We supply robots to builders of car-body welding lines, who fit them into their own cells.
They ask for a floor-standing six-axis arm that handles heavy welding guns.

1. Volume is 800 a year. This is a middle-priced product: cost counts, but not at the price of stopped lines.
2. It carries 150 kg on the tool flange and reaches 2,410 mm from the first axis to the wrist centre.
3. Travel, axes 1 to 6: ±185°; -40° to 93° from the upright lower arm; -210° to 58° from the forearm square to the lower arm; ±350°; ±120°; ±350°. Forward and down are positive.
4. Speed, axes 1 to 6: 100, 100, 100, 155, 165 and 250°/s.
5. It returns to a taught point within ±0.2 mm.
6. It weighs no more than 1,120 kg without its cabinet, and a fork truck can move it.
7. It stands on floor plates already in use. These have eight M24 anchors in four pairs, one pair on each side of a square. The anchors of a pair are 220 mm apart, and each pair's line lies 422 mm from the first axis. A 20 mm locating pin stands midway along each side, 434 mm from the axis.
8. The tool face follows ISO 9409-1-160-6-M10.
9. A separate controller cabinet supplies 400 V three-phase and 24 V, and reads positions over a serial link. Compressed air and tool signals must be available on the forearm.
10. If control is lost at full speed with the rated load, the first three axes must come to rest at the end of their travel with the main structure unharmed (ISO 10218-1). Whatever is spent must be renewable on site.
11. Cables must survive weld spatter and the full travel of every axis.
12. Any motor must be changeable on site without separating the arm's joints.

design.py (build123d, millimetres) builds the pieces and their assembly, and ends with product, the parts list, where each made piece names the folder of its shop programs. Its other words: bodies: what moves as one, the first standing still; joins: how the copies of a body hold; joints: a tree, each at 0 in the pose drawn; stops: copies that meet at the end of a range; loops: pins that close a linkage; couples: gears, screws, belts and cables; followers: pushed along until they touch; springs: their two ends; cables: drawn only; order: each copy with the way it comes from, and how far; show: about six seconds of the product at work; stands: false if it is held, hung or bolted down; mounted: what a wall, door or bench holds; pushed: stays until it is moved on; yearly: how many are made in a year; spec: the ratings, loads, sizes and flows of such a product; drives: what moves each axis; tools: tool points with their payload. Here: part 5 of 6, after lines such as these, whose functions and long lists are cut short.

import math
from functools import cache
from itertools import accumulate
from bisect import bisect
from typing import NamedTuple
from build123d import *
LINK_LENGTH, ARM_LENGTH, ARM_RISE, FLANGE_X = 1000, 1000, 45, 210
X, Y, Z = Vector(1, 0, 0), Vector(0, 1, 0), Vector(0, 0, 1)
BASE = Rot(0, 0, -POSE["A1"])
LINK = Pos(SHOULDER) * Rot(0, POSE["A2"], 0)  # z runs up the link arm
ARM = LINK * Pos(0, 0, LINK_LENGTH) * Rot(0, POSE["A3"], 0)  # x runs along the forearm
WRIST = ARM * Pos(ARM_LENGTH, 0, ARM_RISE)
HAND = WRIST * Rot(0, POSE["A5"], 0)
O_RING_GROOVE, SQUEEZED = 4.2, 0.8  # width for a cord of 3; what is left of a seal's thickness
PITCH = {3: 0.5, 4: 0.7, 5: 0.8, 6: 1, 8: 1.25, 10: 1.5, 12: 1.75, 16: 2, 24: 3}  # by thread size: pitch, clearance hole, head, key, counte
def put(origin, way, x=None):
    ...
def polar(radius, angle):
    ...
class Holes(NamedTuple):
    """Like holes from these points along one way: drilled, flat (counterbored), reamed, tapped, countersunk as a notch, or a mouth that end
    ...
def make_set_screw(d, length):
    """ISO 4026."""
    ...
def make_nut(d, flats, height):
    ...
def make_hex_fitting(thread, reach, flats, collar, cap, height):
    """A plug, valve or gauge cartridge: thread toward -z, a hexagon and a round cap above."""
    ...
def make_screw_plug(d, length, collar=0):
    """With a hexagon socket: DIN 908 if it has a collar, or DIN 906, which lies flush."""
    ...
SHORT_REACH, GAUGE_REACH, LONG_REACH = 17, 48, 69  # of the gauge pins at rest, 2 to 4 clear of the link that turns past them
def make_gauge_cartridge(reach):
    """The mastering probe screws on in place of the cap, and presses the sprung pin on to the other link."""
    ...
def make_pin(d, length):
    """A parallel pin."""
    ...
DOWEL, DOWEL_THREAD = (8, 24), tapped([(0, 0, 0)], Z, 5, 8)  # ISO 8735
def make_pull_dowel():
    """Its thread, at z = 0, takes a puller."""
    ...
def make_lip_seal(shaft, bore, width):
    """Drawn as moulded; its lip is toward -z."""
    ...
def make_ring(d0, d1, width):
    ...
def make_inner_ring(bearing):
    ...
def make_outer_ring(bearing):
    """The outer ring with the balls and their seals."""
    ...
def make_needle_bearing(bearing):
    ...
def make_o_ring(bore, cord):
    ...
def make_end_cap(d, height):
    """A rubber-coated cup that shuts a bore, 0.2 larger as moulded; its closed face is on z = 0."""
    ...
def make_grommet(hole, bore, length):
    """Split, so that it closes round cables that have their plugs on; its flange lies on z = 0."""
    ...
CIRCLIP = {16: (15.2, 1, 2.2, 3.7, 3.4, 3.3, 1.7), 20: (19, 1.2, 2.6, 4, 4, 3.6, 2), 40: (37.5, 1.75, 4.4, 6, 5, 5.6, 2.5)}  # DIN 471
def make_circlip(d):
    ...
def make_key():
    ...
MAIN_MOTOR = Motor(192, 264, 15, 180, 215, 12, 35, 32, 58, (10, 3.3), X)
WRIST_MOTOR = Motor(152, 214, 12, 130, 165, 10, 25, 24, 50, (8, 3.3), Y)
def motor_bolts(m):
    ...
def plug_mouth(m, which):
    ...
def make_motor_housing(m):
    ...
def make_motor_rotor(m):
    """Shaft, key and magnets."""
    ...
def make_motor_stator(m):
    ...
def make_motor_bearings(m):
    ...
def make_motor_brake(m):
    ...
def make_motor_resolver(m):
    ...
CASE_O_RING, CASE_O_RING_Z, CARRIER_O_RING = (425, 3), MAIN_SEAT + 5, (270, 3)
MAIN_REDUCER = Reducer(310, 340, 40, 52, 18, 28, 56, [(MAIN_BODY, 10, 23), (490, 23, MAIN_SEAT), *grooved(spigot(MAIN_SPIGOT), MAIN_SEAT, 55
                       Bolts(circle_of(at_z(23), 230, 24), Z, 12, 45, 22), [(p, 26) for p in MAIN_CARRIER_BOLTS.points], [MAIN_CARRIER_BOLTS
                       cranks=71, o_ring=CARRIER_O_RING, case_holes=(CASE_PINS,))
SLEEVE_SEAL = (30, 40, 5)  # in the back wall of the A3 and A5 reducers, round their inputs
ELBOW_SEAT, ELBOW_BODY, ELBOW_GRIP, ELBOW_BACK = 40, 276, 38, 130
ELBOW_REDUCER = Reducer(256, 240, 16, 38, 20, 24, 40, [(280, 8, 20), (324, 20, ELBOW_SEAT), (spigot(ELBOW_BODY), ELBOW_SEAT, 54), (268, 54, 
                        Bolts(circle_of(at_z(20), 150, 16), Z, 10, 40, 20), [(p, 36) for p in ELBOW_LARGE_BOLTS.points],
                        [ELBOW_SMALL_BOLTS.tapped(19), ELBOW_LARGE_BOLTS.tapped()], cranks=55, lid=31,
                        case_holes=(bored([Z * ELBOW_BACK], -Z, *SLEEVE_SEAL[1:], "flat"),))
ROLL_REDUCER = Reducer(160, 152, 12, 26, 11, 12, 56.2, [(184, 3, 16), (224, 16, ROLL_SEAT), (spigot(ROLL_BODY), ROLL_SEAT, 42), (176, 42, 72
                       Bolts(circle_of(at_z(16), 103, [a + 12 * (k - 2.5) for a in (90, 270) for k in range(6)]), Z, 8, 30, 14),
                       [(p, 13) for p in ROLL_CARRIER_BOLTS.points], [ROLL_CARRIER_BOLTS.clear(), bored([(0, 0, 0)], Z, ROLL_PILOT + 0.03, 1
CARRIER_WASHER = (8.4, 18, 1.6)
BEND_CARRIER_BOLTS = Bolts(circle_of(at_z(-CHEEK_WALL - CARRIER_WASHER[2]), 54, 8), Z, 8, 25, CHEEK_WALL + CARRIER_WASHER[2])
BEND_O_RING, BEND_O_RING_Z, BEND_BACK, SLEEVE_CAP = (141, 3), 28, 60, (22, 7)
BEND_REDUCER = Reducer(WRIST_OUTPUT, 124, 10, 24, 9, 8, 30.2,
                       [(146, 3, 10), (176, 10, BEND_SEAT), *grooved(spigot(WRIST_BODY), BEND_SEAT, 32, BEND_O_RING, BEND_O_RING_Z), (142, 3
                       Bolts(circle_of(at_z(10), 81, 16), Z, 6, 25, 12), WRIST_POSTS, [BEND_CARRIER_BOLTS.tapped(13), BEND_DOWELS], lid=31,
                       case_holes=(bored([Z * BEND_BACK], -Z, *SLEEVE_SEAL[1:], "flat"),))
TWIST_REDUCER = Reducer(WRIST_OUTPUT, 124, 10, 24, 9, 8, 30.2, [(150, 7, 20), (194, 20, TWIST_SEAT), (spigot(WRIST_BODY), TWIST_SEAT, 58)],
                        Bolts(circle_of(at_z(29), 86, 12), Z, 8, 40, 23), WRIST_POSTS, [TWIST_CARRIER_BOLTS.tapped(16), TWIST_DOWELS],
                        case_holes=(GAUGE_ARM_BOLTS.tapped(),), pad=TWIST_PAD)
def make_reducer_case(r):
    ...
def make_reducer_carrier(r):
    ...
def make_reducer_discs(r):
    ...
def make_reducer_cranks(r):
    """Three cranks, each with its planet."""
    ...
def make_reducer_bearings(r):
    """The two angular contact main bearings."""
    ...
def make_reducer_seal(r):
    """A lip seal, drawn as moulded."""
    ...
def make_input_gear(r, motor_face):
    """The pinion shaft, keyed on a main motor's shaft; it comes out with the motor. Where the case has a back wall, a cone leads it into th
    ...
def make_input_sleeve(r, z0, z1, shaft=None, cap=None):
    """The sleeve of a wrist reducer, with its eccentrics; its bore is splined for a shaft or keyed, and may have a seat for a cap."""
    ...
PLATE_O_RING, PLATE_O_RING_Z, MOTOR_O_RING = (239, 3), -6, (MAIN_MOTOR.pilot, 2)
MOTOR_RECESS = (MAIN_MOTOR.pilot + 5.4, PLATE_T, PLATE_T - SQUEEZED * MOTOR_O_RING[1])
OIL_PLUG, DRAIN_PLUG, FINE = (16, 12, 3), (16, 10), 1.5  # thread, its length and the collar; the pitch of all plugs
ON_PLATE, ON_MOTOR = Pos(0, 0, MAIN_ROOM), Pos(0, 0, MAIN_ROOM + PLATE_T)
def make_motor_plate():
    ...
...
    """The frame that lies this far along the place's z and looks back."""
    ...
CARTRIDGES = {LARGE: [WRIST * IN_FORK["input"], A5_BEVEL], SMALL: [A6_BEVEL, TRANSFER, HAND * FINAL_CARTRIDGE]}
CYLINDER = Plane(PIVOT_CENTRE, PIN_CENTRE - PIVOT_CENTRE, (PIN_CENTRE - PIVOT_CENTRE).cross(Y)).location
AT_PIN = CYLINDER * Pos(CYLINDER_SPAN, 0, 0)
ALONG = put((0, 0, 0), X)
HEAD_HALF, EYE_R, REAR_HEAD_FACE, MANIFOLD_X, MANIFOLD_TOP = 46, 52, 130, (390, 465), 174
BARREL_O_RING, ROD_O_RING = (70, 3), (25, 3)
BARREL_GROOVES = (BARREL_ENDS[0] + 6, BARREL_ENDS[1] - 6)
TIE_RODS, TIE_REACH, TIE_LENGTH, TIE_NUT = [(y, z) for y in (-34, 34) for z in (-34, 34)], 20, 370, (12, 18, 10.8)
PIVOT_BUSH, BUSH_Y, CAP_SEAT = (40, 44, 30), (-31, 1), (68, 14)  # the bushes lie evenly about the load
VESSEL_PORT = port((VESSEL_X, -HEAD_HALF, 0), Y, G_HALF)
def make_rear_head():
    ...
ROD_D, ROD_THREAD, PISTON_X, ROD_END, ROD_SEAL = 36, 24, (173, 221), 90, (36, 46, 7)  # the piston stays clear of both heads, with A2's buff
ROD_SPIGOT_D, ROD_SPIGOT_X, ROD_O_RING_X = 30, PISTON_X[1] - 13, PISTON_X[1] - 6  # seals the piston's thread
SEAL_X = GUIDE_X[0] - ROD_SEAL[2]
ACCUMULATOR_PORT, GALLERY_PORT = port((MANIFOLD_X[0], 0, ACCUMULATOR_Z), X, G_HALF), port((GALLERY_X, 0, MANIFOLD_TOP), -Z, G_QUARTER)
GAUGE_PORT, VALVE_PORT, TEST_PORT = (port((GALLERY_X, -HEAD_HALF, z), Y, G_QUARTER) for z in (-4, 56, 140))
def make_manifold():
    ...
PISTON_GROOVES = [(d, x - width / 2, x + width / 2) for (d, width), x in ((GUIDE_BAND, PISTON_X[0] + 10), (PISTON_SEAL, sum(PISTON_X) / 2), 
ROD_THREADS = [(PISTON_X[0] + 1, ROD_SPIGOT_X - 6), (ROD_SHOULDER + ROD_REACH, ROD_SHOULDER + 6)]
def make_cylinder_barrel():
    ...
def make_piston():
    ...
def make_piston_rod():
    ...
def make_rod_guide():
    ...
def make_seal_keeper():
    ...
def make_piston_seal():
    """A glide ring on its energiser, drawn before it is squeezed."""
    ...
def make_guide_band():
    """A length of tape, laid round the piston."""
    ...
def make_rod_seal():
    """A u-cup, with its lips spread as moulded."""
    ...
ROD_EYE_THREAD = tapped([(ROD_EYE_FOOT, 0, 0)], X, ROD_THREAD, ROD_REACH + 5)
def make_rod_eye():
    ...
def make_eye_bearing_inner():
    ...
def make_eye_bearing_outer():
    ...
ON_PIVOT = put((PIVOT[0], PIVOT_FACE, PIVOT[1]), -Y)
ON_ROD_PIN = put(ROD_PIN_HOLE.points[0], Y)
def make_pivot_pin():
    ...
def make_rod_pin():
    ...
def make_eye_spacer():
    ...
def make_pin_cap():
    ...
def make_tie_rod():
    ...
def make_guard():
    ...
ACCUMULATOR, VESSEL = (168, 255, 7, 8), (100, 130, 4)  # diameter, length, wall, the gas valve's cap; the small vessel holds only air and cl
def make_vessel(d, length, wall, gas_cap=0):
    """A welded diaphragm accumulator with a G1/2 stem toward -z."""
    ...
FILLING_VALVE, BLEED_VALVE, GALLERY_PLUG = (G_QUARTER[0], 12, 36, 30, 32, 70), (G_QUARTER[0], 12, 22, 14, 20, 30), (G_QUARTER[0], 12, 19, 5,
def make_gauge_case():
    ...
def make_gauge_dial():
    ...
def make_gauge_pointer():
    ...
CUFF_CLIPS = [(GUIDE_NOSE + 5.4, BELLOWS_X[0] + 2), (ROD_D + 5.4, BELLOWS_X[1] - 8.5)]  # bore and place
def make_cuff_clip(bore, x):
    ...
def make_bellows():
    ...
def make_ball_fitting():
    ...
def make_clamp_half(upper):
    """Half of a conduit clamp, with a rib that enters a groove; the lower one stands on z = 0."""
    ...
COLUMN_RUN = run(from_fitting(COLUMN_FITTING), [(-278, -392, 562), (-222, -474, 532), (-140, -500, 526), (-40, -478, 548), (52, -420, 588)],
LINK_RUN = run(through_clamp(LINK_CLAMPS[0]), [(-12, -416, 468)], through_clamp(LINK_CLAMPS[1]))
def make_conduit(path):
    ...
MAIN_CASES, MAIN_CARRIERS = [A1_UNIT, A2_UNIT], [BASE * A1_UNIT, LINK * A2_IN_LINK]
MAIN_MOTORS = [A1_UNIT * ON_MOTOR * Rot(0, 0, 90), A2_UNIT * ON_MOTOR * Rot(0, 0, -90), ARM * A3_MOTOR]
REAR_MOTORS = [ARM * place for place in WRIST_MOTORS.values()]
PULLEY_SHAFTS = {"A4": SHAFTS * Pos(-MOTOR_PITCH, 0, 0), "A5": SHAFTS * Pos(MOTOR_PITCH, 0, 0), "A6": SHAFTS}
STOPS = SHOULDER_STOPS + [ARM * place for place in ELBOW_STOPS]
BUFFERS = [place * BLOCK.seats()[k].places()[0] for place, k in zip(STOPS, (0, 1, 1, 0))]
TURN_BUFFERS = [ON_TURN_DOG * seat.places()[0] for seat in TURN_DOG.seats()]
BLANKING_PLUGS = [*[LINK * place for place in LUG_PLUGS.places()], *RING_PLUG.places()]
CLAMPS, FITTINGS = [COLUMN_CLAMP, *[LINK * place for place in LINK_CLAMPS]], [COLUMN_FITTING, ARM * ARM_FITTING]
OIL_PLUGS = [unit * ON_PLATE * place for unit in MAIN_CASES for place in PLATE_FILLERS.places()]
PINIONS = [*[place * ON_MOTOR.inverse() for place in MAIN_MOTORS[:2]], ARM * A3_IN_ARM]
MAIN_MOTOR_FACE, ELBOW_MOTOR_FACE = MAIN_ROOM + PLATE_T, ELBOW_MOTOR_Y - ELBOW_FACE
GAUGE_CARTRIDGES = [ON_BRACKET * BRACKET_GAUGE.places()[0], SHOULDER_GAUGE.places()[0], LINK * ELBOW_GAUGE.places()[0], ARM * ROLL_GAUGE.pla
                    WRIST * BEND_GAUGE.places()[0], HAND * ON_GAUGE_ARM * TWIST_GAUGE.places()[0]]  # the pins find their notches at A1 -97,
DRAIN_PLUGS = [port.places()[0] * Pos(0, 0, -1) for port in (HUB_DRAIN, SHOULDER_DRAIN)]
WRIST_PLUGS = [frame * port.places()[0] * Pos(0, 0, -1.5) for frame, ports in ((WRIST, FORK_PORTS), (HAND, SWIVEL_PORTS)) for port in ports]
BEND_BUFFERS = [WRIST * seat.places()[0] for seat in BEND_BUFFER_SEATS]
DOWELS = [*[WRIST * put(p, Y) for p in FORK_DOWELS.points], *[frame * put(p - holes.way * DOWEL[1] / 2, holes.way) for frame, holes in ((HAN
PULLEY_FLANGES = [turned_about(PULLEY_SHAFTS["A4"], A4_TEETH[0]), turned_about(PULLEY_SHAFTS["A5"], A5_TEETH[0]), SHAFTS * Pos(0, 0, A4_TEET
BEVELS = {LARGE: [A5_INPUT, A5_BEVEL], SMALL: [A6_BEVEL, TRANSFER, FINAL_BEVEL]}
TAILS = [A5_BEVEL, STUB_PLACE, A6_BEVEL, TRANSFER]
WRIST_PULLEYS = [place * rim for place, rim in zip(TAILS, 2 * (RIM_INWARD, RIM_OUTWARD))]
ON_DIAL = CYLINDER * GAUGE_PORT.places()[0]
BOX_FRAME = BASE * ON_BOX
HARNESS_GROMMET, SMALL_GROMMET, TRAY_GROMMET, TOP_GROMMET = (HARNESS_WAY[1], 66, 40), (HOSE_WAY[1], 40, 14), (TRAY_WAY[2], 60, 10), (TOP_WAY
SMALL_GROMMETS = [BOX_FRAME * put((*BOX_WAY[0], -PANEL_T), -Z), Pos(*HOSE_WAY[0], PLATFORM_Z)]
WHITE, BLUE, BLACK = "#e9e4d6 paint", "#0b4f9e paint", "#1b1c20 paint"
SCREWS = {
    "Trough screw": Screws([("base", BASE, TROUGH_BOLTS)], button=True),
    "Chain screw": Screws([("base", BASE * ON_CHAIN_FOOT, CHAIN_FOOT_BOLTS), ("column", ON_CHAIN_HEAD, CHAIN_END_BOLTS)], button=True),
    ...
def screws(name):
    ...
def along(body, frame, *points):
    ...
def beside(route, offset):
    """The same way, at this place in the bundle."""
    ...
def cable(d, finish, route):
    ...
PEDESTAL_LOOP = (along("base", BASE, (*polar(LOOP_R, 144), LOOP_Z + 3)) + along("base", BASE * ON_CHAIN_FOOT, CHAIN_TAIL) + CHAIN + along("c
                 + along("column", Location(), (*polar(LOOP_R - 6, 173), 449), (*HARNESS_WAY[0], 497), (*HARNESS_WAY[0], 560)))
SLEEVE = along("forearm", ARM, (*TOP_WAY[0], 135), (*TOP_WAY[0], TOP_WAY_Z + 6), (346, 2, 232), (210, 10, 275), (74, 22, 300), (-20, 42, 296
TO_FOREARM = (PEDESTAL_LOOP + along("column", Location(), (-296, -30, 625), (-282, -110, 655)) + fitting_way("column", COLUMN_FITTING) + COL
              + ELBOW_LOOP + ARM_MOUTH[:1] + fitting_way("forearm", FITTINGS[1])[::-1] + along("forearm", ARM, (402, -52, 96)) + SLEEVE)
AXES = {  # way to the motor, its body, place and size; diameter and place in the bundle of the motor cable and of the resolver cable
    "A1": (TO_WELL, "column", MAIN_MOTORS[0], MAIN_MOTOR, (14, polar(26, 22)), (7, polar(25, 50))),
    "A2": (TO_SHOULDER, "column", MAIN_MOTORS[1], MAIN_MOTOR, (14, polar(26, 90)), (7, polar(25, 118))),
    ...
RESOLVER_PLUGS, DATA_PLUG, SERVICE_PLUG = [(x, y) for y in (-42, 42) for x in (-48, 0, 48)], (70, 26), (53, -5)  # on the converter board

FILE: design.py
PLUG_TOP = BOARD_Z + BOARD_T + 8


def to_plug(name, which):
    _, body, place, motor, *_ = AXES[name]
    mouth = plug_mouth(motor, which)
    bend = [mouth + Y * (62 if which == "power" else 84) + X * 70 - Z * 20] if motor is WRIST_MOTOR else []
    return along(body, place, *bend, mouth + motor.plug_way * 28, mouth)


def motor_cable(k, name):
    route, *_, (d, offset), _ = AXES[name]
    start = along("base", BASE * ON_PANEL * POWER_SOCKET, (16 * k - 40, 0, 0), (16 * k - 40, 0, -30), (16 * k - 85, 10, -62 - 9 * k), (-135, 14 + 14 * (k % 2), -78 - 9 * k))
    return cable(d, "black rubber", start + beside(route, offset) + to_plug(name, "power"))


def out_of_box(u, v):
    return along("base", BOX_FRAME, (BOX_WAY[0][0] + 22 + u, v, 52), (BOX_WAY[0][0] + u, v, 18), (BOX_WAY[0][0] + u, v, -24), (BOX_WAY[0][0] + u, v / 2 - 30, v - 68), (BOX_WAY[0][0] + u, -110, v - 92))


def resolver_cable(k, name):
    route, *_, (d, offset) = AXES[name]
    x, y = RESOLVER_PLUGS[k]
    start = along("base", BOX_FRAME, (x, y, PLUG_TOP), (x - 12, y, 48)) + out_of_box(*polar(13, 60 * k))
    return cable(d, "grey rubber", start + beside(route, offset) + to_plug(name, "resolver"))


# The air hose shares the chain. From the platform on it is in a sleeve, which slides in the link arm's two bushes, so that its loop at the elbow gives the slack for A2 as well
HOSE_SLEEVE = (along("column", Location(), (*HOSE_WAY[0], PLATFORM_Z + 5), (240, -246, 575), (270, -266, 612))
               + along("link", LINK, (-150, -284, -150), (-70, -284, -146), *[(*HOSE_HOLE[:2], z) for z in (-90, 0, 350, 745, 825)], (-20, -345, 890))
               + along("forearm", ARM, (104, -432, 2), (194, -425, 38), (245, -355, 47), JUNCTION.position - Y * 90, JUNCTION.position - Y * 46))
AIR_HOSE = (along("base", BASE * ON_PANEL, AIR_PORT.points[0] - Z * 10, AIR_PORT.points[0] - Z * 40) + along("base", BASE, (-322, -80, 235), (-318, 10, 240), (-298, 100, 228))
            + beside(PEDESTAL_LOOP, polar(25, 200))[:-3]
            + along("column", Location(), (*polar(HOSE_R + 3, 173), 425), (*polar(HOSE_R + 3, 186), 440), (*polar(HOSE_R, 198), 484),
                    *[(*polar(HOSE_R, a), UNDERSIDE_Z - 12.5) for a in (212, HOSE_CLIP_ANGLES[0], 252, HOSE_CLIP_ANGLES[1])],
                    (*polar(HOSE_R, 295), 488), (*polar(HOSE_R, 307), 481), (*HOSE_WAY[0], UNDERSIDE_Z - 6)) + HOSE_SLEEVE)
DRAIN_HOSE = along("base", BASE, (0, 0, CAP_Z - 30), (6, 0, 240), (90, 0, 120), (240, 0, DRAIN_PORT.points[0].Z), DRAIN_PORT.points[0] - X * DRAIN_VALVE[1])
EARTH_LEAD = along("base", BASE * ON_PANEL * POWER_SOCKET, (-50, 10, 0), (-50, 10, -25)) + along("base", BASE * ON_EARTH, (75, -10, 30), (48, 0, 7), (30, 0, 5))
DATA_CABLE = along("base", BOX_FRAME, DATA_SOCKET.points[0] - X * 12, (112, 38, 42), (82, 29, 46), (*DATA_PLUG, PLUG_TOP))
SERVICE_CABLE = along("base", BOX_FRAME, SERVICE_SOCKET.points[0] - X * 12, (108, -34, 30), (70, -15, 46), (*SERVICE_PLUG, PLUG_TOP))
TOOL_CABLE = (along("base", BOX_FRAME, SIGNAL_SOCKET.position, SIGNAL_SOCKET.position - X * 30, (40, -6, 66), (-40, 0, 66)) + out_of_box(0, 0) + beside(TO_FOREARM, polar(21, 270))[:-len(SLEEVE)]
              + along("forearm", ARM, (335, -42, 84), (278, -58, 66), JUNCTION.position + Y * 24, JUNCTION.position))


# ---------------------------------------------------------------- assembly
if __name__ == "__main__":
    main_reducer = [make(MAIN_REDUCER) for make in (make_reducer_case, make_reducer_bearings, make_reducer_seal, make_reducer_carrier, make_reducer_discs, make_reducer_cranks)]
    motor_plate, stop_block, tray_post, wrist_cover = make_motor_plate(), make_stop_block(), make_tray_post(), make_wrist_cover()
    cover_gasket, roller_hub, roller, washer = make_cover_gasket(), make_roller_hub(), make_roller(), make_ring(*WASHER)
    small_bevel, small_cartridge, large_cartridge, wrist_pulley = make_small_bevel(), make_small_cartridge(), make_large_cartridge(), make_wrist_pulley()
    arm_belt, wrist_belt = make_belt(ARM_TEETH, MOTOR_PITCH, ARM_BELT_WIDTH), make_belt(WRIST_TEETH, -APEX_X, WRIST_BELT_WIDTH, BELT_DIP)
    assembly = Compound(children=[
        BASE * make_base(),  # Base-1
        BASE * Pos(0, 0, CAP_Z) * make_pedestal_cap(),  # Pedestal cap-1
        BASE * Pos(0, 0, CAP_Z) * CAP_PORT.places()[0] * make_drain_nipple(),  # Drain nipple-1
        BASE * DRAIN_PORT.places()[0] * make_hex_fitting(*DRAIN_VALVE),  # Drain valve-1
        BASE * Pos(0, 0, DRAG_Z) * make_drag_ring(),  # Drag ring-1
        BASE * make_trough_wall(),  # Trough wall-1
        BASE * make_trough_floor(),  # Trough floor-1
        BASE * make_trough_shelf(),  # Trough shelf-1
        *[place * make_chain_end() for place in (BASE * ON_CHAIN_FOOT, ON_CHAIN_HEAD)],  # Cable chain end
        BASE * ON_EARTH * make_ring_terminal(),  # Earth terminal-1
        BASE * make_drum(),  # Drum-1
        *[BASE * place * make_drum_strip() for place in DRUM_STRIPS],  # Drum strip
        BASE * ON_PANEL * make_connector_panel(),  # Connector panel-1
        BOX_FRAME * make_connection_box(),  # Connection box-1
        BOX_FRAME * Pos(0, 0, BOX_DEPTH + (LID_GAP - LID_GASKET_T) / 2) * make_lid_gasket(),  # Lid gasket-1
        BOX_FRAME * make_box_lid(),  # Box lid-1
        BOX_FRAME * Pos(0, 0, BOARD_Z) * make_converter_board(),  # Converter board-1
        BOX_FRAME * DATA_SOCKET.places()[0] * make_round_socket(DATA_SOCKET.d),  # Data socket-1
        BOX_FRAME * SERVICE_SOCKET.places()[0] * make_round_socket(SERVICE_SOCKET.d),  # Service socket-1
        BOX_FRAME * SIGNAL_SOCKET * make_oblong_socket(46, 22, 20, SIGNAL_BOLTS),  # Signal socket-1
        BASE * ON_PANEL * POWER_SOCKET * make_oblong_socket(118, 43, 28, POWER_BOLTS),  # Power socket-1
        BASE * ON_PANEL * AIR_PORT.places()[0] * make_hex_fitting(*AIR_COUPLING),  # Air coupling-1
        BASE * ON_PANEL * AIR_PORT.places()[0] * make_dust_cap(),  # Dust cap-1
        Location() * make_column(),  # Column-1
        Pos(*HARNESS_WAY[0], PLATFORM_Z) * make_grommet(*HARNESS_GROMMET),  # Harness grommet-1
        *[place * make_grommet(*SMALL_GROMMET) for place in SMALL_GROMMETS],  # Small grommet
        Location() * make_column_cover(),  # Column cover-1
        ON_BRACKET * make_gauge_bracket(),  # Gauge bracket-1
        COLUMN_CLAMP * make_clamp_post(),  # Clamp post-1
        *[place * stop_block for place in STOPS],  # Stop block
        *[place * pin * make_pin(*BLOCK.pin) for place in STOPS for pin in BLOCK.pin_places()],  # Stop pin
        ON_TURN_DOG * make_turn_dog(),  # Turn dog-1
        ON_TURN_DOG * TURN_DOG.pin_places()[0] * make_pin(*TURN_DOG.pin),  # Dog pin-1
        *[place * make_pipe_clip(HOSE_CLIP_BORE, HOSE_CLIP_BOLT) for place in HOSE_CLIPS],  # Hose clip
        *[place * make_crash_buffer(TURN_DOG) for place in TURN_BUFFERS],  # Turn buffer
        *[place * make_crash_buffer(BLOCK) for place in BUFFERS[:2]],  # Shoulder buffer
        *[place * make_crash_buffer(ELBOW_BLOCK) for place in BUFFERS[2:]],  # Elbow buffer
        *[place * make_gauge_cartridge(GAUGE_REACH) for place in GAUGE_CARTRIDGES[:2]],  # Gauge cartridge
        *[place * make_gauge_cartridge(LONG_REACH) for place in GAUGE_CARTRIDGES[2:4]],  # Long gauge cartridge
        *[place * make_gauge_cartridge(SHORT_REACH) for place in GAUGE_CARTRIDGES[4:]],  # Short gauge cartridge
        *[place * make_screw_plug(*OIL_PLUG) for place in OIL_PLUGS],  # Oil plug
        *[place * make_screw_plug(*DRAIN_PLUG) for place in DRAIN_PLUGS],  # Drain plug
        *[place * make_hex_fitting(*BLANKING_PLUG) for place in BLANKING_PLUGS],  # Blanking plug
        *[unit * main_reducer[0] for unit in MAIN_CASES],  # Main reducer case
        *[unit * main_reducer[1] for unit in MAIN_CASES],  # Main reducer bearings
        *[unit * main_reducer[2] for unit in MAIN_CASES],  # Main reducer seal
        *[unit * main_reducer[3] for unit in MAIN_CARRIERS],  # Main reducer carrier
        *[unit * main_reducer[4] for unit in MAIN_CARRIERS],  # Main reducer discs
        *[unit * main_reducer[5] for unit in MAIN_CARRIERS],  # Main reducer cranks
        *[place * make_input_gear(MAIN_REDUCER, MAIN_MOTOR_FACE) for place in PINIONS[:2]],  # Main reducer input
        *[unit * Pos(0, 0, CASE_O_RING_Z) * make_o_ring(*CASE_O_RING) for unit in MAIN_CASES],  # Case O-ring
        *[unit * Pos(0, 0, SQUEEZED * CARRIER_O_RING[1] / 2) * make_o_ring(*CARRIER_O_RING) for unit in MAIN_CARRIERS],  # Carrier O-ring
        *[unit * ON_PLATE * motor_plate for unit in MAIN_CASES],  # Motor plate
        *[unit * ON_PLATE * Pos(0, 0, PLATE_O_RING_Z) * make_o_ring(*PLATE_O_RING) for unit in MAIN_CASES],  # Motor plate O-ring
        *[unit * ON_PLATE * Pos(0, 0, sum(MOTOR_RECESS[1:]) / 2) * make_o_ring(*MOTOR_O_RING) for unit in MAIN_CASES],  # Motor O-ring
        *[place * make_motor_housing(MAIN_MOTOR) for place in MAIN_MOTORS],  # Main motor housing
        *[place * make_motor_stator(MAIN_MOTOR) for place in MAIN_MOTORS],  # Main motor stator

        *[place * make_motor_bearings(MAIN_MOTOR) for place in MAIN_MOTORS],  # Main motor bearings
        *[place * make_motor_brake(MAIN_MOTOR) for place in MAIN_MOTORS],  # Main motor brake
        *[place * make_motor_resolver(MAIN_MOTOR) for place in MAIN_MOTORS],  # Main motor resolver
        *[place * make_motor_rotor(MAIN_MOTOR) for place in MAIN_MOTORS],  # Main motor rotor
        LINK * make_link_arm(),  # Link arm-1
        LINK * ON_ELBOW_PLATE * make_elbow_plate(),  # Elbow plate-1
        LINK * make_conduit_strip(),  # Conduit strip-1
        *[LINK * Pos(*HOSE_HOLE[:2], z) * make_hose_bush() for z in HOSE_BUSH_Z],  # Hose bush
        ARM * A3_IN_ARM * make_reducer_case(ELBOW_REDUCER),  # Elbow reducer case-1
        ARM * A3_IN_ARM * make_reducer_bearings(ELBOW_REDUCER),  # Elbow reducer bearings-1
        ARM * A3_IN_ARM * make_reducer_seal(ELBOW_REDUCER),  # Elbow reducer seal-1
        LINK * A3_UNIT * make_reducer_carrier(ELBOW_REDUCER),  # Elbow reducer carrier-1
        LINK * A3_UNIT * make_reducer_discs(ELBOW_REDUCER),  # Elbow reducer discs-1
        LINK * A3_UNIT * make_reducer_cranks(ELBOW_REDUCER),  # Elbow reducer cranks-1
        PINIONS[2] * make_input_gear(ELBOW_REDUCER, ELBOW_MOTOR_FACE),  # Elbow reducer input-1
        ARM * A3_IN_ARM * Pos(0, 0, ELBOW_BACK - SLEEVE_SEAL[2]) * make_lip_seal(*SLEEVE_SEAL),  # Sleeve seal-2
        ARM * make_forearm(),  # Forearm-1
        *[ARM * put((seat.plane.origin.X, BELT_CAP_Y, seat.plane.origin.Z), Y) * make_end_cap(BELT_WINDOW_D, BELT_CAP_T) for seat in BELT_WINDOWS],  # Belt cap
        ARM * Pos(*TOP_WAY[0], TOP_WAY_Z) * make_grommet(*TOP_GROMMET),  # Top grommet-1
        ARM * ON_SHAFT_GUARD * make_shaft_guard(),  # Shaft guard-1
        ARM * ON_SHAFT_GUARD * make_guard_disc(),  # Guard disc-1
        *[ARM * put(p, X) * make_ring(*RETAINER) for p in RETAINER_BOLTS.points],  # Retaining washer
        ARM * ON_REAR_PLATE * make_rear_plate(),  # Rear plate-1
        ARM * make_counterweight(),  # Counterweight-1
        ARM * make_side_plate(),  # Side plate-1
        ARM * make_hose_tray(),  # Hose tray-1
        ARM * put((TRAY_WAY[0], TRAY_Y, TRAY_WAY[1]), -Y) * make_grommet(*TRAY_GROMMET),  # Tray grommet-1
        *[ARM * place * tray_post for place in TRAY_POSTS],  # Tray post
        ARM * make_hose_bracket(),  # Hose bracket-1
        ARM * JUNCTION * make_junction(),  # Junction-1
        *[place * make_motor_housing(WRIST_MOTOR) for place in REAR_MOTORS],  # Wrist motor housing
        *[place * make_motor_stator(WRIST_MOTOR) for place in REAR_MOTORS],  # Wrist motor stator
        *[place * make_motor_bearings(WRIST_MOTOR) for place in REAR_MOTORS],  # Wrist motor bearings
        *[place * make_motor_brake(WRIST_MOTOR) for place in REAR_MOTORS],  # Wrist motor brake
        *[place * make_motor_resolver(WRIST_MOTOR) for place in REAR_MOTORS],  # Wrist motor resolver
        *[place * make_motor_rotor(WRIST_MOTOR) for place in REAR_MOTORS],  # Wrist motor rotor
        *[place * Pos(p) * washer for place in REAR_MOTORS for p in motor_bolts(WRIST_MOTOR).points],  # Motor washer
        PULLEY_SHAFTS["A4"] * make_a4_motor_pulley(),  # A4 motor pulley-1
        PULLEY_SHAFTS["A5"] * make_a5_motor_pulley(),  # A5 motor pulley-1
        SHAFTS * make_coupling(),  # Coupling-1
        *[place * ON_SET_SCREW * make_set_screw(*SET_SCREW) for place in PULLEY_SHAFTS.values()],  # Set screw
        PULLEY_SHAFTS["A4"] * Pos(0, 0, A4_TEETH[0] + 1) * arm_belt,  # Forearm belt-1
        SHAFTS * Pos(0, 0, A5_TEETH[0] + 1) * arm_belt,  # Forearm belt-2
        SHAFTS * make_a4_pulley(),  # A4 pulley-1
        SHAFTS * make_a5_pulley(),  # A5 pulley-1
        *[place * make_forearm_pulley_flange() for place in PULLEY_FLANGES],  # Forearm pulley flange
        SHAFTS * make_a4_tube(),  # A4 tube-1
        turned_about(A5_INPUT, ARM_LENGTH + APEX_X) * make_a5_tube(),  # A5 tube-1
        turned_about(A6_INPUT, ARM_LENGTH + APEX_X) * make_a6_shaft(),  # A6 shaft-1
        SHAFTS * make_steady_bush(A4_TUBE, A5_TUBE),  # A5 steady bush-1
        SHAFTS * make_steady_bush(A5_TUBE, A6_SHAFT),  # A6 steady bush-1
        SHAFTS * Pos(0, 0, TUBE_BEARING_X) * make_inner_ring(TUBE_BEARING),  # Tube bearing inner-1
        SHAFTS * Pos(0, 0, TUBE_BEARING_X) * make_outer_ring(TUBE_BEARING),  # Tube bearing outer-1
        SHAFTS * Pos(0, 0, NEST_X) * make_inner_ring(NEST_BEARING),  # Nest bearing inner-1
        SHAFTS * Pos(0, 0, NEST_X) * make_outer_ring(NEST_BEARING),  # Nest bearing outer-1
        ARM * A4_UNIT * make_reducer_case(ROLL_REDUCER),  # Roll reducer case-1
        ARM * A4_UNIT * make_reducer_bearings(ROLL_REDUCER),  # Roll reducer bearings-1
        ARM * A4_UNIT * make_reducer_seal(ROLL_REDUCER),  # Roll reducer seal-1
        WRIST * A4_IN_FORK * make_reducer_carrier(ROLL_REDUCER),  # Roll reducer carrier-1
        WRIST * A4_IN_FORK * make_reducer_discs(ROLL_REDUCER),  # Roll reducer discs-1
        turned_about(SHAFTS, ARM_LENGTH + FORK_REAR) * make_input_sleeve(ROLL_REDUCER, *ROLL_SLEEVE, A4_TUBE),  # Roll reducer input-1
        WRIST * make_fork(),  # Fork-1
        *[WRIST * place * Pos(0, 0, -(1 + SQUEEZED) * COVER_GASKET_T / 2) * cover_gasket for place in WRIST_COVERS],  # Cover gasket
        *[WRIST * place * wrist_cover for place in WRIST_COVERS],  # Wrist cover
        *[WRIST * place * Pos(COVER_CAP_X, 0, COVER_HEIGHT) * make_end_cap(*COVER_CAP) for place in WRIST_COVERS],  # Cover cap
        *[place * make_buffer(*BEND_BUFFER) for place in BEND_BUFFERS],  # Bend buffer
        *[place * make_screw_plug(*WRIST_PLUG) for place in WRIST_PLUGS],  # Wrist plug
        *[place * large_cartridge for place in CARTRIDGES[LARGE]],  # Large cartridge
        *[place * small_cartridge for place in CARTRIDGES[SMALL]],  # Small cartridge
        *[place * make_large_shim() for place in CARTRIDGES[LARGE]],  # Large shim
        *[place * make_small_shim() for place in CARTRIDGES[SMALL]],  # Small shim
        *[place * Pos(0, 0, SEAL_Z) * make_lip_seal(*LARGE.seal) for place in CARTRIDGES[LARGE]],  # Large seal
        *[place * Pos(0, 0, SEAL_Z) * make_lip_seal(*SMALL.seal) for place in CARTRIDGES[SMALL]],  # Small seal
        *[place * Pos(0, 0, NOSE_O_RING_Z) * make_o_ring(*LARGE.o_ring) for place in CARTRIDGES[LARGE]],  # Large O-ring
        *[place * Pos(0, 0, NOSE_O_RING_Z) * make_o_ring(*SMALL.o_ring) for place in CARTRIDGES[SMALL]],  # Small O-ring
        A5_INPUT * make_a5_input_bevel(),  # A5 input bevel-1
        A6_INPUT * make_a6_input_bevel(),  # A6 input bevel-1
        A5_BEVEL * make_large_bevel(),  # Large bevel-1
        *[place * small_bevel for place in BEVELS[SMALL]],  # Small bevel
        *[place * Pos(0, 0, z) * make_inner_ring(LARGE.bearing) for place in BEVELS[LARGE] for z in BEARING_Z],  # Large bearing inner
        *[place * Pos(0, 0, z) * make_outer_ring(LARGE.bearing) for place in BEVELS[LARGE] for z in BEARING_Z],  # Large bearing outer
        *[place * Pos(0, 0, z) * make_inner_ring(SMALL.bearing) for place in BEVELS[SMALL] for z in BEARING_Z],  # Small bearing inner
        *[place * Pos(0, 0, z) * make_outer_ring(SMALL.bearing) for place in BEVELS[SMALL] for z in BEARING_Z],  # Small bearing outer
        *[place * Pos(0, 0, CLIP_Z) * make_circlip(LARGE.bearing[0]) for place in BEVELS[LARGE]],  # Large circlip
        *[place * Pos(0, 0, CLIP_Z) * make_circlip(SMALL.bearing[0]) for place in BEVELS[SMALL]],  # Small circlip
        A6_INPUT * Pos(0, 0, INNER_BEARING_Z) * make_inner_ring(INNER_BEARING),  # Stem bearing inner-1
        A6_INPUT * Pos(0, 0, INNER_BEARING_Z) * make_outer_ring(INNER_BEARING),  # Stem bearing outer-1
        A6_INPUT * Pos(0, 0, INNER_NEEDLES_Z) * make_needle_bearing(INNER_NEEDLES),  # Stem needle bearing-1
        A5_INPUT * Pos(0, 0, STEM_SEAL_Z) * make_lip_seal(*STEM_SEAL),  # Stem seal-1
        turned_about(A6_INPUT, SMALL.front + 1) * make_end_cap(*STEM_PLUG),  # Stem plug-1
        STUB_PLACE * make_stub_shaft(),  # Stub shaft-1
        *[place * make_key() for place in [*[tail * on_key() for tail in TAILS], FINAL_BEVEL * on_key(), STUB_PLACE * on_key(STUB_KEY_Z)]],  # Key
        *[place * wrist_pulley for place in WRIST_PULLEYS],  # Wrist pulley
        *[place * make_wrist_pulley_flange() for place in WRIST_PULLEYS],  # Wrist pulley flange
        *[place * Pos(0, 0, TAIL_CLIP_Z) * make_circlip(TAIL_D) for place in TAILS],  # Pulley circlip
        *[place * ON_BELT * wrist_belt for place in (A5_BEVEL, A6_BEVEL)],  # Wrist belt
        *[WRIST * place * roller_hub for place in ROLLERS],  # Tension roller inner
        *[WRIST * place * roller for place in ROLLERS],  # Tension roller outer
        HAND * A5_UNIT * make_reducer_case(BEND_REDUCER),  # Bend reducer case-1
        HAND * A5_UNIT * make_reducer_bearings(BEND_REDUCER),  # Bend reducer bearings-1
        HAND * A5_UNIT * make_reducer_seal(BEND_REDUCER),  # Bend reducer seal-1
        WRIST * A5_UNIT * make_reducer_carrier(BEND_REDUCER),  # Bend reducer carrier-1
        WRIST * A5_UNIT * make_reducer_discs(BEND_REDUCER),  # Bend reducer discs-1
        turned_about(STUB_PLACE, CHEEK_INNER) * make_input_sleeve(BEND_REDUCER, *BEND_SLEEVE, cap=SLEEVE_CAP),  # Bend reducer input-1
        turned_about(STUB_PLACE, CHEEK_INNER) * Pos(0, 0, BEND_SLEEVE[1]) * make_end_cap(*SLEEVE_CAP),  # Sleeve cap-1
        turned_about(HAND * A5_UNIT, BEND_BACK) * make_lip_seal(*SLEEVE_SEAL),  # Sleeve seal-1
        HAND * A5_UNIT * Pos(0, 0, BEND_O_RING_Z) * make_o_ring(*BEND_O_RING),  # Bend O-ring-1
        *[place * make_pull_dowel() for place in DOWELS],  # Dowel
        *[WRIST * A5_UNIT * Pos(p) * make_ring(*CARRIER_WASHER) for p in BEND_CARRIER_BOLTS.points],  # Carrier washer
        HAND * make_swivel(),  # Swivel-1
        TRANSFER * Pos(0, 0, SWIVEL_SEAL_Y) * make_lip_seal(*SWIVEL_SEAL),  # Swivel seal-1
        TRANSFER * Pos(0, 0, SWIVEL_BEARING_Y) * make_inner_ring(SWIVEL_BEARING),  # Swivel bearing inner-1
        TRANSFER * Pos(0, 0, SWIVEL_BEARING_Y) * make_outer_ring(SWIVEL_BEARING),  # Swivel bearing outer-1
        HAND * A6_UNIT * make_reducer_case(TWIST_REDUCER),  # Twist reducer case-1
        HAND * A6_UNIT * make_reducer_bearings(TWIST_REDUCER),  # Twist reducer bearings-1
        HAND * A6_UNIT * make_reducer_seal(TWIST_REDUCER),  # Twist reducer seal-1
        HAND * A6_UNIT * make_reducer_carrier(TWIST_REDUCER),  # Twist reducer carrier-1
        HAND * A6_UNIT * make_reducer_discs(TWIST_REDUCER),  # Twist reducer discs-1
        turned_about(FINAL_BEVEL, TWIST_FACE) * make_input_sleeve(TWIST_REDUCER, *TWIST_SLEEVE),  # Twist reducer input-1
        HAND * ON_FLANGE * make_tool_flange(),  # Tool flange-1
        HAND * ON_GAUGE_ARM * make_gauge_arm(),  # Gauge arm-1
        ON_PIVOT * make_pivot_pin(),  # Pivot pin-1
        Pos(PIVOT[0], PIVOT_SCREW_Y, PIVOT[1] + PIVOT_BORE[0] / 2 + PIVOT_SCREW[1]) * make_set_screw(*PIVOT_SCREW),  # Pivot screw-1
        CYLINDER * make_rear_head(),  # Rear head-1
        *[CYLINDER * put(Y * y, Y) * make_ring(PIVOT_BUSH[0] + 0.06, *PIVOT_BUSH[1:]) for y in BUSH_Y],  # Pivot bush
        CYLINDER * put(-Y * (HEAD_HALF + 2), -Y) * make_end_cap(CAP_SEAT[0], 9),  # End cap-1
        CYLINDER * ALONG * make_cylinder_barrel(),  # Cylinder barrel-1
        *[CYLINDER * ALONG * Pos(0, 0, x) * make_o_ring(*BARREL_O_RING) for x in BARREL_GROOVES],  # Barrel O-ring
        CYLINDER * make_manifold(),  # Manifold-1
        CYLINDER * ALONG * make_rod_guide(),  # Rod guide-1
        CYLINDER * ALONG * Pos(0, 0, SEAL_X) * make_rod_seal(),  # Rod seal-1
        CYLINDER * ALONG * make_seal_keeper(),  # Seal keeper-1
        *[CYLINDER * put((REAR_HEAD_FACE - TIE_REACH + TIE_LENGTH, y, z), X) * make_tie_rod() for y, z in TIE_RODS],  # Tie rod
        *[CYLINDER * put((MANIFOLD_X[1], y, z), X) * make_nut(*TIE_NUT) for y, z in TIE_RODS],  # Tie nut
        CYLINDER * ALONG * make_piston(),  # Piston-1
        CYLINDER * ALONG * make_piston_seal(),  # Piston seal-1
        *[CYLINDER * ALONG * Pos(0, 0, x) * make_guide_band() for _, x, _ in PISTON_GROOVES[::2]],  # Guide band
        CYLINDER * ALONG * make_piston_rod(),  # Piston rod-1
        CYLINDER * ALONG * Pos(0, 0, ROD_O_RING_X) * make_o_ring(*ROD_O_RING),  # Rod O-ring-1
        CYLINDER * ALONG * make_bellows(),  # Bellows-1
        CYLINDER * ALONG * make_cuff_clip(*CUFF_CLIPS[0]),  # Nose clip-1
        CYLINDER * ALONG * make_cuff_clip(*CUFF_CLIPS[1]),  # Rod clip-1
        AT_PIN * make_rod_eye(),  # Rod eye-1
        AT_PIN * put((0, 0, 0), Y) * make_eye_bearing_inner(),  # Eye bearing inner-1
        AT_PIN * put((0, 0, 0), Y) * make_eye_bearing_outer(),  # Eye bearing outer-1
        LINK * ON_ROD_PIN * make_rod_pin(),  # Rod pin-1
        LINK * ON_ROD_PIN * make_eye_spacer(),  # Eye spacer-1
        LINK * ON_ROD_PIN * make_pin_cap(),  # Pin cap-1
        LINK * ON_KEEPER * Pos(0, 0, KEEPER_GROOVE[0] / 2 + KEEPER_SCREW[1]) * make_set_screw(*KEEPER_SCREW),  # Keeper screw-1
        CYLINDER * ACCUMULATOR_PORT.places()[0] * make_vessel(*ACCUMULATOR),  # Accumulator-1
        CYLINDER * VESSEL_PORT.places()[0] * make_vessel(*VESSEL),  # Breather vessel-1
        ON_DIAL * make_gauge_case(),  # Gauge case-1
        ON_DIAL * make_gauge_dial(),  # Gauge dial-1
        ON_DIAL * Rot(0, 0, 150) * make_gauge_pointer(),  # Gauge pointer-1
        CYLINDER * VALVE_PORT.places()[0] * make_hex_fitting(*FILLING_VALVE),  # Filling valve-1
        CYLINDER * TEST_PORT.places()[0] * make_hex_fitting(*BLEED_VALVE),  # Bleed valve-1
        CYLINDER * GALLERY_PORT.places()[0] * make_hex_fitting(*GALLERY_PLUG),  # Gallery plug-1
        CYLINDER * make_guard(),  # Guard-1
        *[place * make_ball_fitting() for place in FITTINGS],  # Ball fitting
        *[place * Pos(0, 0, -sheet - 8) * make_ring(FITTING_STEM, 80, 8) for place, sheet in zip(FITTINGS, (COVER_T, HOSE_BRACKET_T))],  # Fitting nut
        *[place * make_clamp_half(False) for place in CLAMPS],  # Holder foot
        *[place * make_clamp_half(True) for place in CLAMPS],  # Holder cap
        Location() * make_conduit(COLUMN_RUN),  # Column conduit-1
        LINK * make_conduit(LINK_RUN),  # Link conduit-1
        *screws("Trough screw"),  # Trough screw
        *screws("Chain screw"),  # Chain screw
        *screws("Tower screw"),  # Tower screw
        *screws("Earth screw"),  # Earth screw
        *screws("Drum screw"),  # Drum screw
        *screws("Panel screw"),  # Panel screw
        *screws("Box screw"),  # Box screw
        *screws("Board screw"),  # Board screw
        *screws("Lid screw"),  # Lid screw
        *screws("Signal socket screw"),  # Signal socket screw
        *screws("Power socket screw"),  # Power socket screw
        *screws("Main case screw"),  # Main case screw
        *screws("Dog screw"),  # Dog screw
        *screws("Hose clip screw"),  # Hose clip screw
        *screws("Main carrier screw"),  # Main carrier screw
        *screws("Motor plate screw"),  # Motor plate screw
        *screws("Main motor screw"),  # Main motor screw
        *screws("Elbow motor screw"),  # Elbow motor screw
        *screws("Pinion screw"),  # Pinion screw
        *screws("Elbow pinion screw"),  # Elbow pinion screw
        *screws("Column cover screw"),  # Column cover screw
        *screws("Gauge bracket screw"),  # Gauge bracket screw
        *screws("Stop screw"),  # Stop screw
        *screws("Post screw"),  # Post screw
        *screws("Holder screw"),  # Holder screw
        *screws("Strip screw"),  # Strip screw
        *screws("Elbow case screw"),  # Elbow case screw
        *screws("Small elbow screw"),  # Small elbow screw
        *screws("Large elbow screw"),  # Large elbow screw
        *screws("Rear plate screw"),  # Rear plate screw
        *screws("Retainer screw"),  # Retainer screw
        *screws("Wrist motor screw"),  # Wrist motor screw
        *screws("Counterweight screw"),  # Counterweight screw
        *screws("Side plate screw"),  # Side plate screw
        *screws("Tray screw"),  # Tray screw
        *screws("Tray post screw"),  # Tray post screw
        *screws("Hose bracket screw"),  # Hose bracket screw
        *screws("Junction screw"),  # Junction screw
        *screws("Roll case screw"),  # Roll case screw
        *screws("Roll carrier screw"),  # Roll carrier screw
        *screws("Cartridge screw"),  # Cartridge screw
        *screws("Bend case screw"),  # Bend case screw
        *screws("Bend carrier screw"),  # Bend carrier screw
        *screws("Roller screw"),  # Roller screw
        *screws("Wrist cover screw"),  # Wrist cover screw
        *screws("Twist case screw"),  # Twist case screw
        *screws("Gauge arm screw"),  # Gauge arm screw
        *screws("Flange screw"),  # Flange screw
        *screws("Guard screw"),  # Guard screw
    ])


# ---------------------------------------------------------------- product
def copies(name, *numbers):
    return [f"{name}-{k}" for k in numbers or (1,)]


def each(number, *names):
    return [f"{name}-{number}" for name in names]


def screw_set(name, index):
    counts = [len(bolts.points) for *_, bolts in SCREWS[name].sets]
    return copies(name, *range(sum(counts[:index]) + 1, sum(counts[:index + 1]) + 1))


def screws_on(body):
    return [copy for name, kind in SCREWS.items() for k, (on, *_) in enumerate(kind.sets) if on == body for copy in screw_set(name, k)]


def made(name, material, finish, *holes, **more):
    threads = [thread for group in holes for thread in (group.threads() if isinstance(group, Holes) else [group])]
    return {name: {"folder": name.lower().replace(" ", "_"), "material": material, "finish": finish, **({"threads": threads} if threads else {}), **more}}


def bought(name, sold_as, material, finish, grams, *threads, **more):
    return {name: {"bought": sold_as, "material": material, "finish": finish, "grams": grams, **({"threads": list(threads)} if threads else {}), **more}}

def thread(d, pitch, start, end, male=True):
    return {"male": male, "d": d, "pitch": pitch, "from": [0, 0, start], "to": [0, 0, end]}


def unit(name, sold_as, finishes, holes=None, **grams):
    """The parts of one bought unit, with their mass and their tapped holes."""
    threads = {part: [t for group in groups if group.pitch for t in group.threads()] for part, groups in (holes or {}).items()}
    return {f"{name} {part}": {"bought": sold_as, "material": "rubber" if part == "seal" else "steel", "finish": finishes.get(part, "black rubber" if part == "seal" else "steel"), "grams": mass,
                               **({"threads": threads[part]} if threads.get(part) else {})} for part, mass in grams.items()}


def reducer(name, spec, sold_as, finish, **grams):
    return unit(name, sold_as, {"case": finish}, {"carrier": spec.holes, "case": spec.case_holes}, **grams)


def ball_bearing(name, sold_as, grams):
    return unit(name, sold_as, {}, inner=round(0.3 * grams), outer=round(0.7 * grams))


def parts(name, number=1, *which):
    return [f"{piece}-{number}" for piece in PIECES if piece.startswith(name + " ") and piece[len(name) + 1:] in (which or UNIT_PARTS)]


IRON, LIGHT, SHEET, STEEL, TOUGH, CASE = "ductile iron", "aluminium A356", "mild steel S235", "steel C45", "alloy steel 42CrMo4", "case-hardening steel 16MnCr5"
ALUMINIUM = "aluminium 6061-T6"  # the A356 castings are heat treated to T6 as well
UNIT_PARTS = ("housing", "stator", "bearings", "brake", "resolver", "rotor", "case", "seal", "carrier", "discs", "cranks", "input", "inner", "outer", "dial", "pointer")
MOTOR_CASE, REDUCER_CASE, REDUCER_CARRIER = ("housing", "stator", "bearings", "brake", "resolver"), ("case", "bearings", "seal"), ("carrier", "discs", "cranks")
MOTOR_FINISH = {"housing": "#24262b paint", "stator": "copper", "resolver": "copper"}
PIECES = {
    **made("Base", IRON, WHITE), **made("Drum", SHEET, BLUE), **made("Connector panel", SHEET, BLUE), **made("Connection box", LIGHT, BLACK),
    **made("Drum strip", SHEET, BLUE), **made("Trough wall", "aluminium 5052-H32", "aluminium"), **made("Trough floor", "aluminium 5052-H32", "aluminium"), **made("Trough shelf", "aluminium 5052-H32", "aluminium"),
    **made("Box lid", "aluminium 5052-H32", BLACK), **made("Lid gasket", "foam", "black rubber"), **made("Converter board", "FR4", "green"),
    **made("Column", LIGHT, WHITE), **made("Column cover", SHEET, BLUE), **made("Gauge bracket", ALUMINIUM, BLUE), **made("Clamp post", SHEET, BLUE),
    **made("Stop block", STEEL, WHITE), **made("Turn dog", STEEL, WHITE), **made("Drag ring", "structural steel S355", "zinc steel"), **made("Pedestal cap", ALUMINIUM, "aluminium"), **made("Motor plate", ALUMINIUM, WHITE),
    **made("Link arm", LIGHT, WHITE), **made("Elbow plate", STEEL, WHITE), **made("Conduit strip", SHEET, BLUE),
    **made("Forearm", LIGHT, WHITE), **made("Rear plate", ALUMINIUM, WHITE), **made("Counterweight", "cast iron", BLUE), **made("Side plate", SHEET, BLUE),
    **made("Hose tray", ALUMINIUM, BLUE), **made("Tray post", ALUMINIUM, BLUE), **made("Hose bracket", SHEET, BLUE), **made("Shaft guard", SHEET, "zinc steel"), **made("Guard disc", SHEET, "zinc steel"),
    **made("Forearm pulley flange", STEEL, "steel"), **made("Wrist pulley flange", STEEL, "steel"), **made("Gauge arm", SHEET, BLACK), **made("Seal keeper", STEEL, "steel"),
    **made("A4 motor pulley", STEEL, "steel"), **made("A5 motor pulley", STEEL, "steel"), **made("Coupling", TOUGH, "steel"), **made("A4 pulley", STEEL, "steel"),
    **made("A5 pulley", STEEL, "steel"), **made("A4 tube", TOUGH, "steel"), **made("A5 tube", TOUGH, "steel"), **made("A6 shaft", STEEL, "steel"),
    **made("Fork", LIGHT, WHITE), **made("Wrist cover", LIGHT, WHITE), **made("Cover gasket", "rubber NBR", "black rubber"), **made("Swivel", LIGHT, WHITE), **made("Tool flange", TOUGH, "blackened steel"),
    **made("Large cartridge", STEEL, "steel"), **made("Small cartridge", STEEL, "steel"), **made("Stub shaft", STEEL, "steel"), **made("Wrist pulley", STEEL, "steel"),
    **made("Large shim", "steel DC01", "steel"), **made("Small shim", "steel DC01", "steel"),
    **made("A5 input bevel", CASE, "steel"), **made("A6 input bevel", CASE, "steel"), **made("Large bevel", CASE, "steel"), **made("Small bevel", CASE, "steel"),
    **made("Pivot pin", CASE, "steel"), **made("Rod pin", CASE, "steel"), **made("Eye spacer", STEEL, "steel"),
    **made("Rear head", STEEL, BLACK), **made("Manifold", STEEL, BLACK), **made("Cylinder barrel", STEEL, BLACK),
    **made("Rod guide", "phosphor bronze", "bronze"), **made("Guard", SHEET, "#55585e paint"), **made("Rod eye", STEEL, WHITE, ROD_EYE_THREAD),
    **made("Piston", IRON, "steel", thread(ROD_THREAD, PITCH[ROD_THREAD], PISTON_X[0], ROD_SPIGOT_X - 1, False)),
    **made("Piston rod", TOUGH, "chrome", *[thread(ROD_THREAD, PITCH[ROD_THREAD], *ends) for ends in ROD_THREADS]),
    **unit("Main motor", "AC servo motor 192 square, 24 N m, 60 N m peak, 3200 rpm, 400 V 16 A, with shaft seal, 24 V spring brake and resolver", MOTOR_FINISH,
           housing=6500, stator=11000, bearings=900, brake=2800, resolver=300, rotor=6500),
    **unit("Wrist motor", "AC servo motor 152 square, 10 N m, 24 N m peak, 3600 rpm, 400 V 7 A, with 24 V spring brake and resolver", MOTOR_FINISH,
           housing=3400, stator=5000, bearings=500, brake=1500, resolver=250, rotor=3100),
    **reducer("Main reducer", MAIN_REDUCER, "cycloidal reducer 185:1, 4400 N m, with input gear, and main bearings 300 x 380 x 28 for a tilting moment of 20000 N m, 40000 momentary",
              "#c9ccd0 paint", case=33000, bearings=13500, seal=200, carrier=42000, discs=21700, cranks=5500, input=600),
    **reducer("Elbow reducer", ELBOW_REDUCER, "cycloidal reducer 171:1, 3100 N m, sealed and greased, with main bearings and input gear", WHITE,
              case=15000, bearings=2100, seal=50, carrier=20000, discs=10500, cranks=3400, input=1500),
    **reducer("Roll reducer", ROLL_REDUCER, "cycloidal reducer 119:1, 880 N m, sealed and greased, hollow input with a 37-tooth spline of module 1, with main bearings", WHITE,
              case=4400, bearings=750, seal=25, carrier=3500, discs=2300, input=350),
    **reducer("Bend reducer", BEND_REDUCER, "cycloidal reducer 119:1, 830 N m, sealed and greased, keyed input, with main bearings", "steel", case=2100, bearings=430, seal=15, carrier=2800, discs=1400, input=160),
    **reducer("Twist reducer", TWIST_REDUCER, "cycloidal reducer 79:1, 480 N m, sealed and greased, keyed input, with main bearings", "#2b2422 paint", case=4200, bearings=430, seal=15, carrier=2800, discs=1400, input=120),
    **ball_bearing("Tube bearing", "thin section bearing 80 x 100 x 10, radial, sealed, clearance C3, 15 kN", 150), **ball_bearing("Nest bearing", "thin section bearing 50 x 65 x 7, radial, sealed, clearance C3, 6.1 kN", 52),
    **ball_bearing("Swivel bearing", "thin section bearing 60 x 78 x 10, radial, sealed, 11.4 kN", 105), **ball_bearing("Large bearing", "deep groove ball bearing 6908-2RS C3, 40 x 62 x 12", 112),
    **ball_bearing("Tension roller", "belt tension roller 40 x 24, sealed, on an eccentric hub for M8, throw 6", 240),
    **ball_bearing("Small bearing", "deep groove ball bearing, sealed, clearance C3, 20 x 42 x 12, 9.9 kN", 69), **ball_bearing("Stem bearing", "thin section bearing 20 x 32 x 7, radial, sealed, clearance C3, 4 kN", 18),
    **unit("Eye bearing", "spherical plain bearing GE30UK-2RS, 30 x 47 x 22, PTFE lined, sealed, 65 kN", {}, inner=75, outer=75),
    **bought("Stem needle bearing", "drawn cup needle bearing HK2012, 20 x 26 x 12", "steel", "steel", 14),
    **bought("A5 steady bush", "plain bush 25 x 30 x 20, high-speed bearing polymer, dry running, 9 m/s", "PPS-GF40", "#3a3a3c plastic", 7),
    **bought("A6 steady bush", "plain bush 16 x 18 x 15, high-speed bearing polymer, dry running, 9 m/s", "PPS-GF40", "#3a3a3c plastic", 1.2),
    **bought("Pivot bush", "wrapped plain bush ISO 3547, 40 x 44 x 30, PTFE on steel, maintenance-free", "steel", "steel", 59),
    **{name: {"bought": "rotary shaft seal {} x {} x {}, FKM".format(*size), "material": "rubber FKM", "finish": "black rubber", "grams": grams}
       for name, size, grams in (("Large seal", LARGE.seal, 14), ("Small seal", SMALL.seal, 8), ("Swivel seal", SWIVEL_SEAL, 17), ("Stem seal", STEM_SEAL, 2), ("Sleeve seal", SLEEVE_SEAL, 5))},
    **{name: {"bought": f"shaft circlip DIN 471 {d} x {CIRCLIP[d][1]}, groove {CIRCLIP[d][0]} x {CIRCLIP[d][1] + 0.1:g}", "material": "spring steel", "finish": "blackened steel", "grams": grams, "flexible": True}
       for name, d, grams in (("Large circlip", 40, 6), ("Small circlip", 20, 1.3), ("Pulley circlip", 16, 0.7))},
    **bought("Key", "parallel key DIN6885 A 5 x 5 x 16, steel C45", "steel C45", "steel", 3),
    **bought("Forearm belt", "timing belt round-tooth 5 mm, 25 wide, endless, 600 long, 120 teeth", "rubber", "black rubber", 51, flexible=True),
    **bought("Wrist belt", "timing belt round-tooth 5 mm, 20 wide, endless, 565 long, 113 teeth, high-torque grade", "rubber", "black rubber", 39, flexible=True),
    **{name: {"bought": f"ORING {bore}x{cord}"} for name, (bore, cord) in (
        ("Motor plate O-ring", PLATE_O_RING), ("Motor O-ring", MOTOR_O_RING), ("Case O-ring", CASE_O_RING), ("Carrier O-ring", CARRIER_O_RING),
        ("Barrel O-ring", BARREL_O_RING), ("Rod O-ring", ROD_O_RING), ("Large O-ring", LARGE.o_ring), ("Small O-ring", SMALL.o_ring), ("Bend O-ring", BEND_O_RING))},
    "Motor washer": {"bought": f"ISO7089 M{SHIFT_BOLTS.d}"},
    "Set screw": {"bought": f"ISO4026 M{SET_SCREW[0]}x{SET_SCREW[1]}"},
    "Keeper screw": {"bought": "ISO4026 M{}x{}".format(*KEEPER_SCREW)}, "Pivot screw": {"bought": "ISO4026 M{}x{}".format(*PIVOT_SCREW), "finish": "blackened steel"},
    **bought("Dowel", "hardened dowel pin 8 m6 x 24 with pulling thread M5 and air flat, ISO 8735", "bearing steel 100Cr6", "steel", 8, *DOWEL_THREAD.threads()),
    **bought("Stop pin", "hardened dowel pin 12 m6 x 50, steel, ISO 8734", "bearing steel 100Cr6", "steel", 44), **bought("Dog pin", "hardened dowel pin 16 m6 x 40, steel, ISO 8734", "bearing steel 100Cr6", "steel", 62),
    **bought("Carrier washer", "hardened washer 8.4 x 18 x 1.6, 300 HV", "steel", "blackened steel", 2.5), **bought("Retaining washer", "large washer 6.4 x 18 x 1.6", "steel", "zinc steel", 2.8),
    **bought("Piston seal", "hydraulic piston seal 63 x 52 x 4.2, PTFE glide ring on an NBR energiser, 400 bar", "rubber NBR", "black rubber", 7),
    **bought("Guide band", "guide tape 9.7 x 1.5, filled PTFE, cut to 190", "PTFE", "#7a5a3a plastic", 8, flexible=True),
    "Tie rod": {"bought": f"ROD M12x{TIE_LENGTH}", "finish": BLACK}, "Tie nut": {"bought": "ISO4032 M12", "finish": BLACK},
    **bought("Rod seal", "hydraulic rod seal 36 x 46 x 7, NBR u-cup, 250 bar", "rubber NBR", "black rubber", 4),
    **bought("End cap", "end cap 68 x 9, NBR on steel", "rubber NBR", "#33373f plastic", 25), **bought("Belt cap", "end cap 48 x 8, NBR on steel", "rubber NBR", WHITE, 14),
    **bought("Cover cap", "end cap 36 x 5, NBR on steel", "rubber NBR", WHITE, 7), **bought("Stem plug", "end cap 16 x 6, NBR on steel", "rubber NBR", "black rubber", 2),
    **bought("Sleeve cap", "end cap 22 x 7, NBR on steel", "rubber NBR", "black rubber", 4), **bought("Pin cap", "push-in cover plug for an M12 hole, flat head 34", "TPE", WHITE, 3),
    **bought("Dust cap", "protective cap with grip flange, for 22 mm", "TPE", "#e3c21b plastic", 14), **bought("Hose bush", "split hose bush 58 x 46 x 80, polyurethane", "TPU", "#202024 plastic", 95),
    **bought("Top grommet", "split cable grommet with strain relief, for a 64 mm hole", "rubber", "black rubber", 60), **bought("Hose clip", "rubber-lined pipe clip 16 x 25 for M6", "steel", "zinc steel", 40),
    **bought("Nose clip", "stepless ear clamp 47.5 x 7", "stainless steel", "blackened steel", 6), **bought("Rod clip", "stepless ear clamp 41.5 x 7", "stainless steel", "blackened steel", 5),
    **bought("Cable chain end", "end bracket with strain relief, sold with a rotary energy chain 68 x 68 inside, bend radius 120, reverse bend radius 270, 1550 long", "PA6-GF30", "#202024 plastic", 50),
    **bought("Earth terminal", "tubular cable lug M8, 10 mm2", "copper", "copper", 9),
    **bought("Harness grommet", "split cable grommet with strain relief, for a 100 mm hole", "rubber", "black rubber", 230),
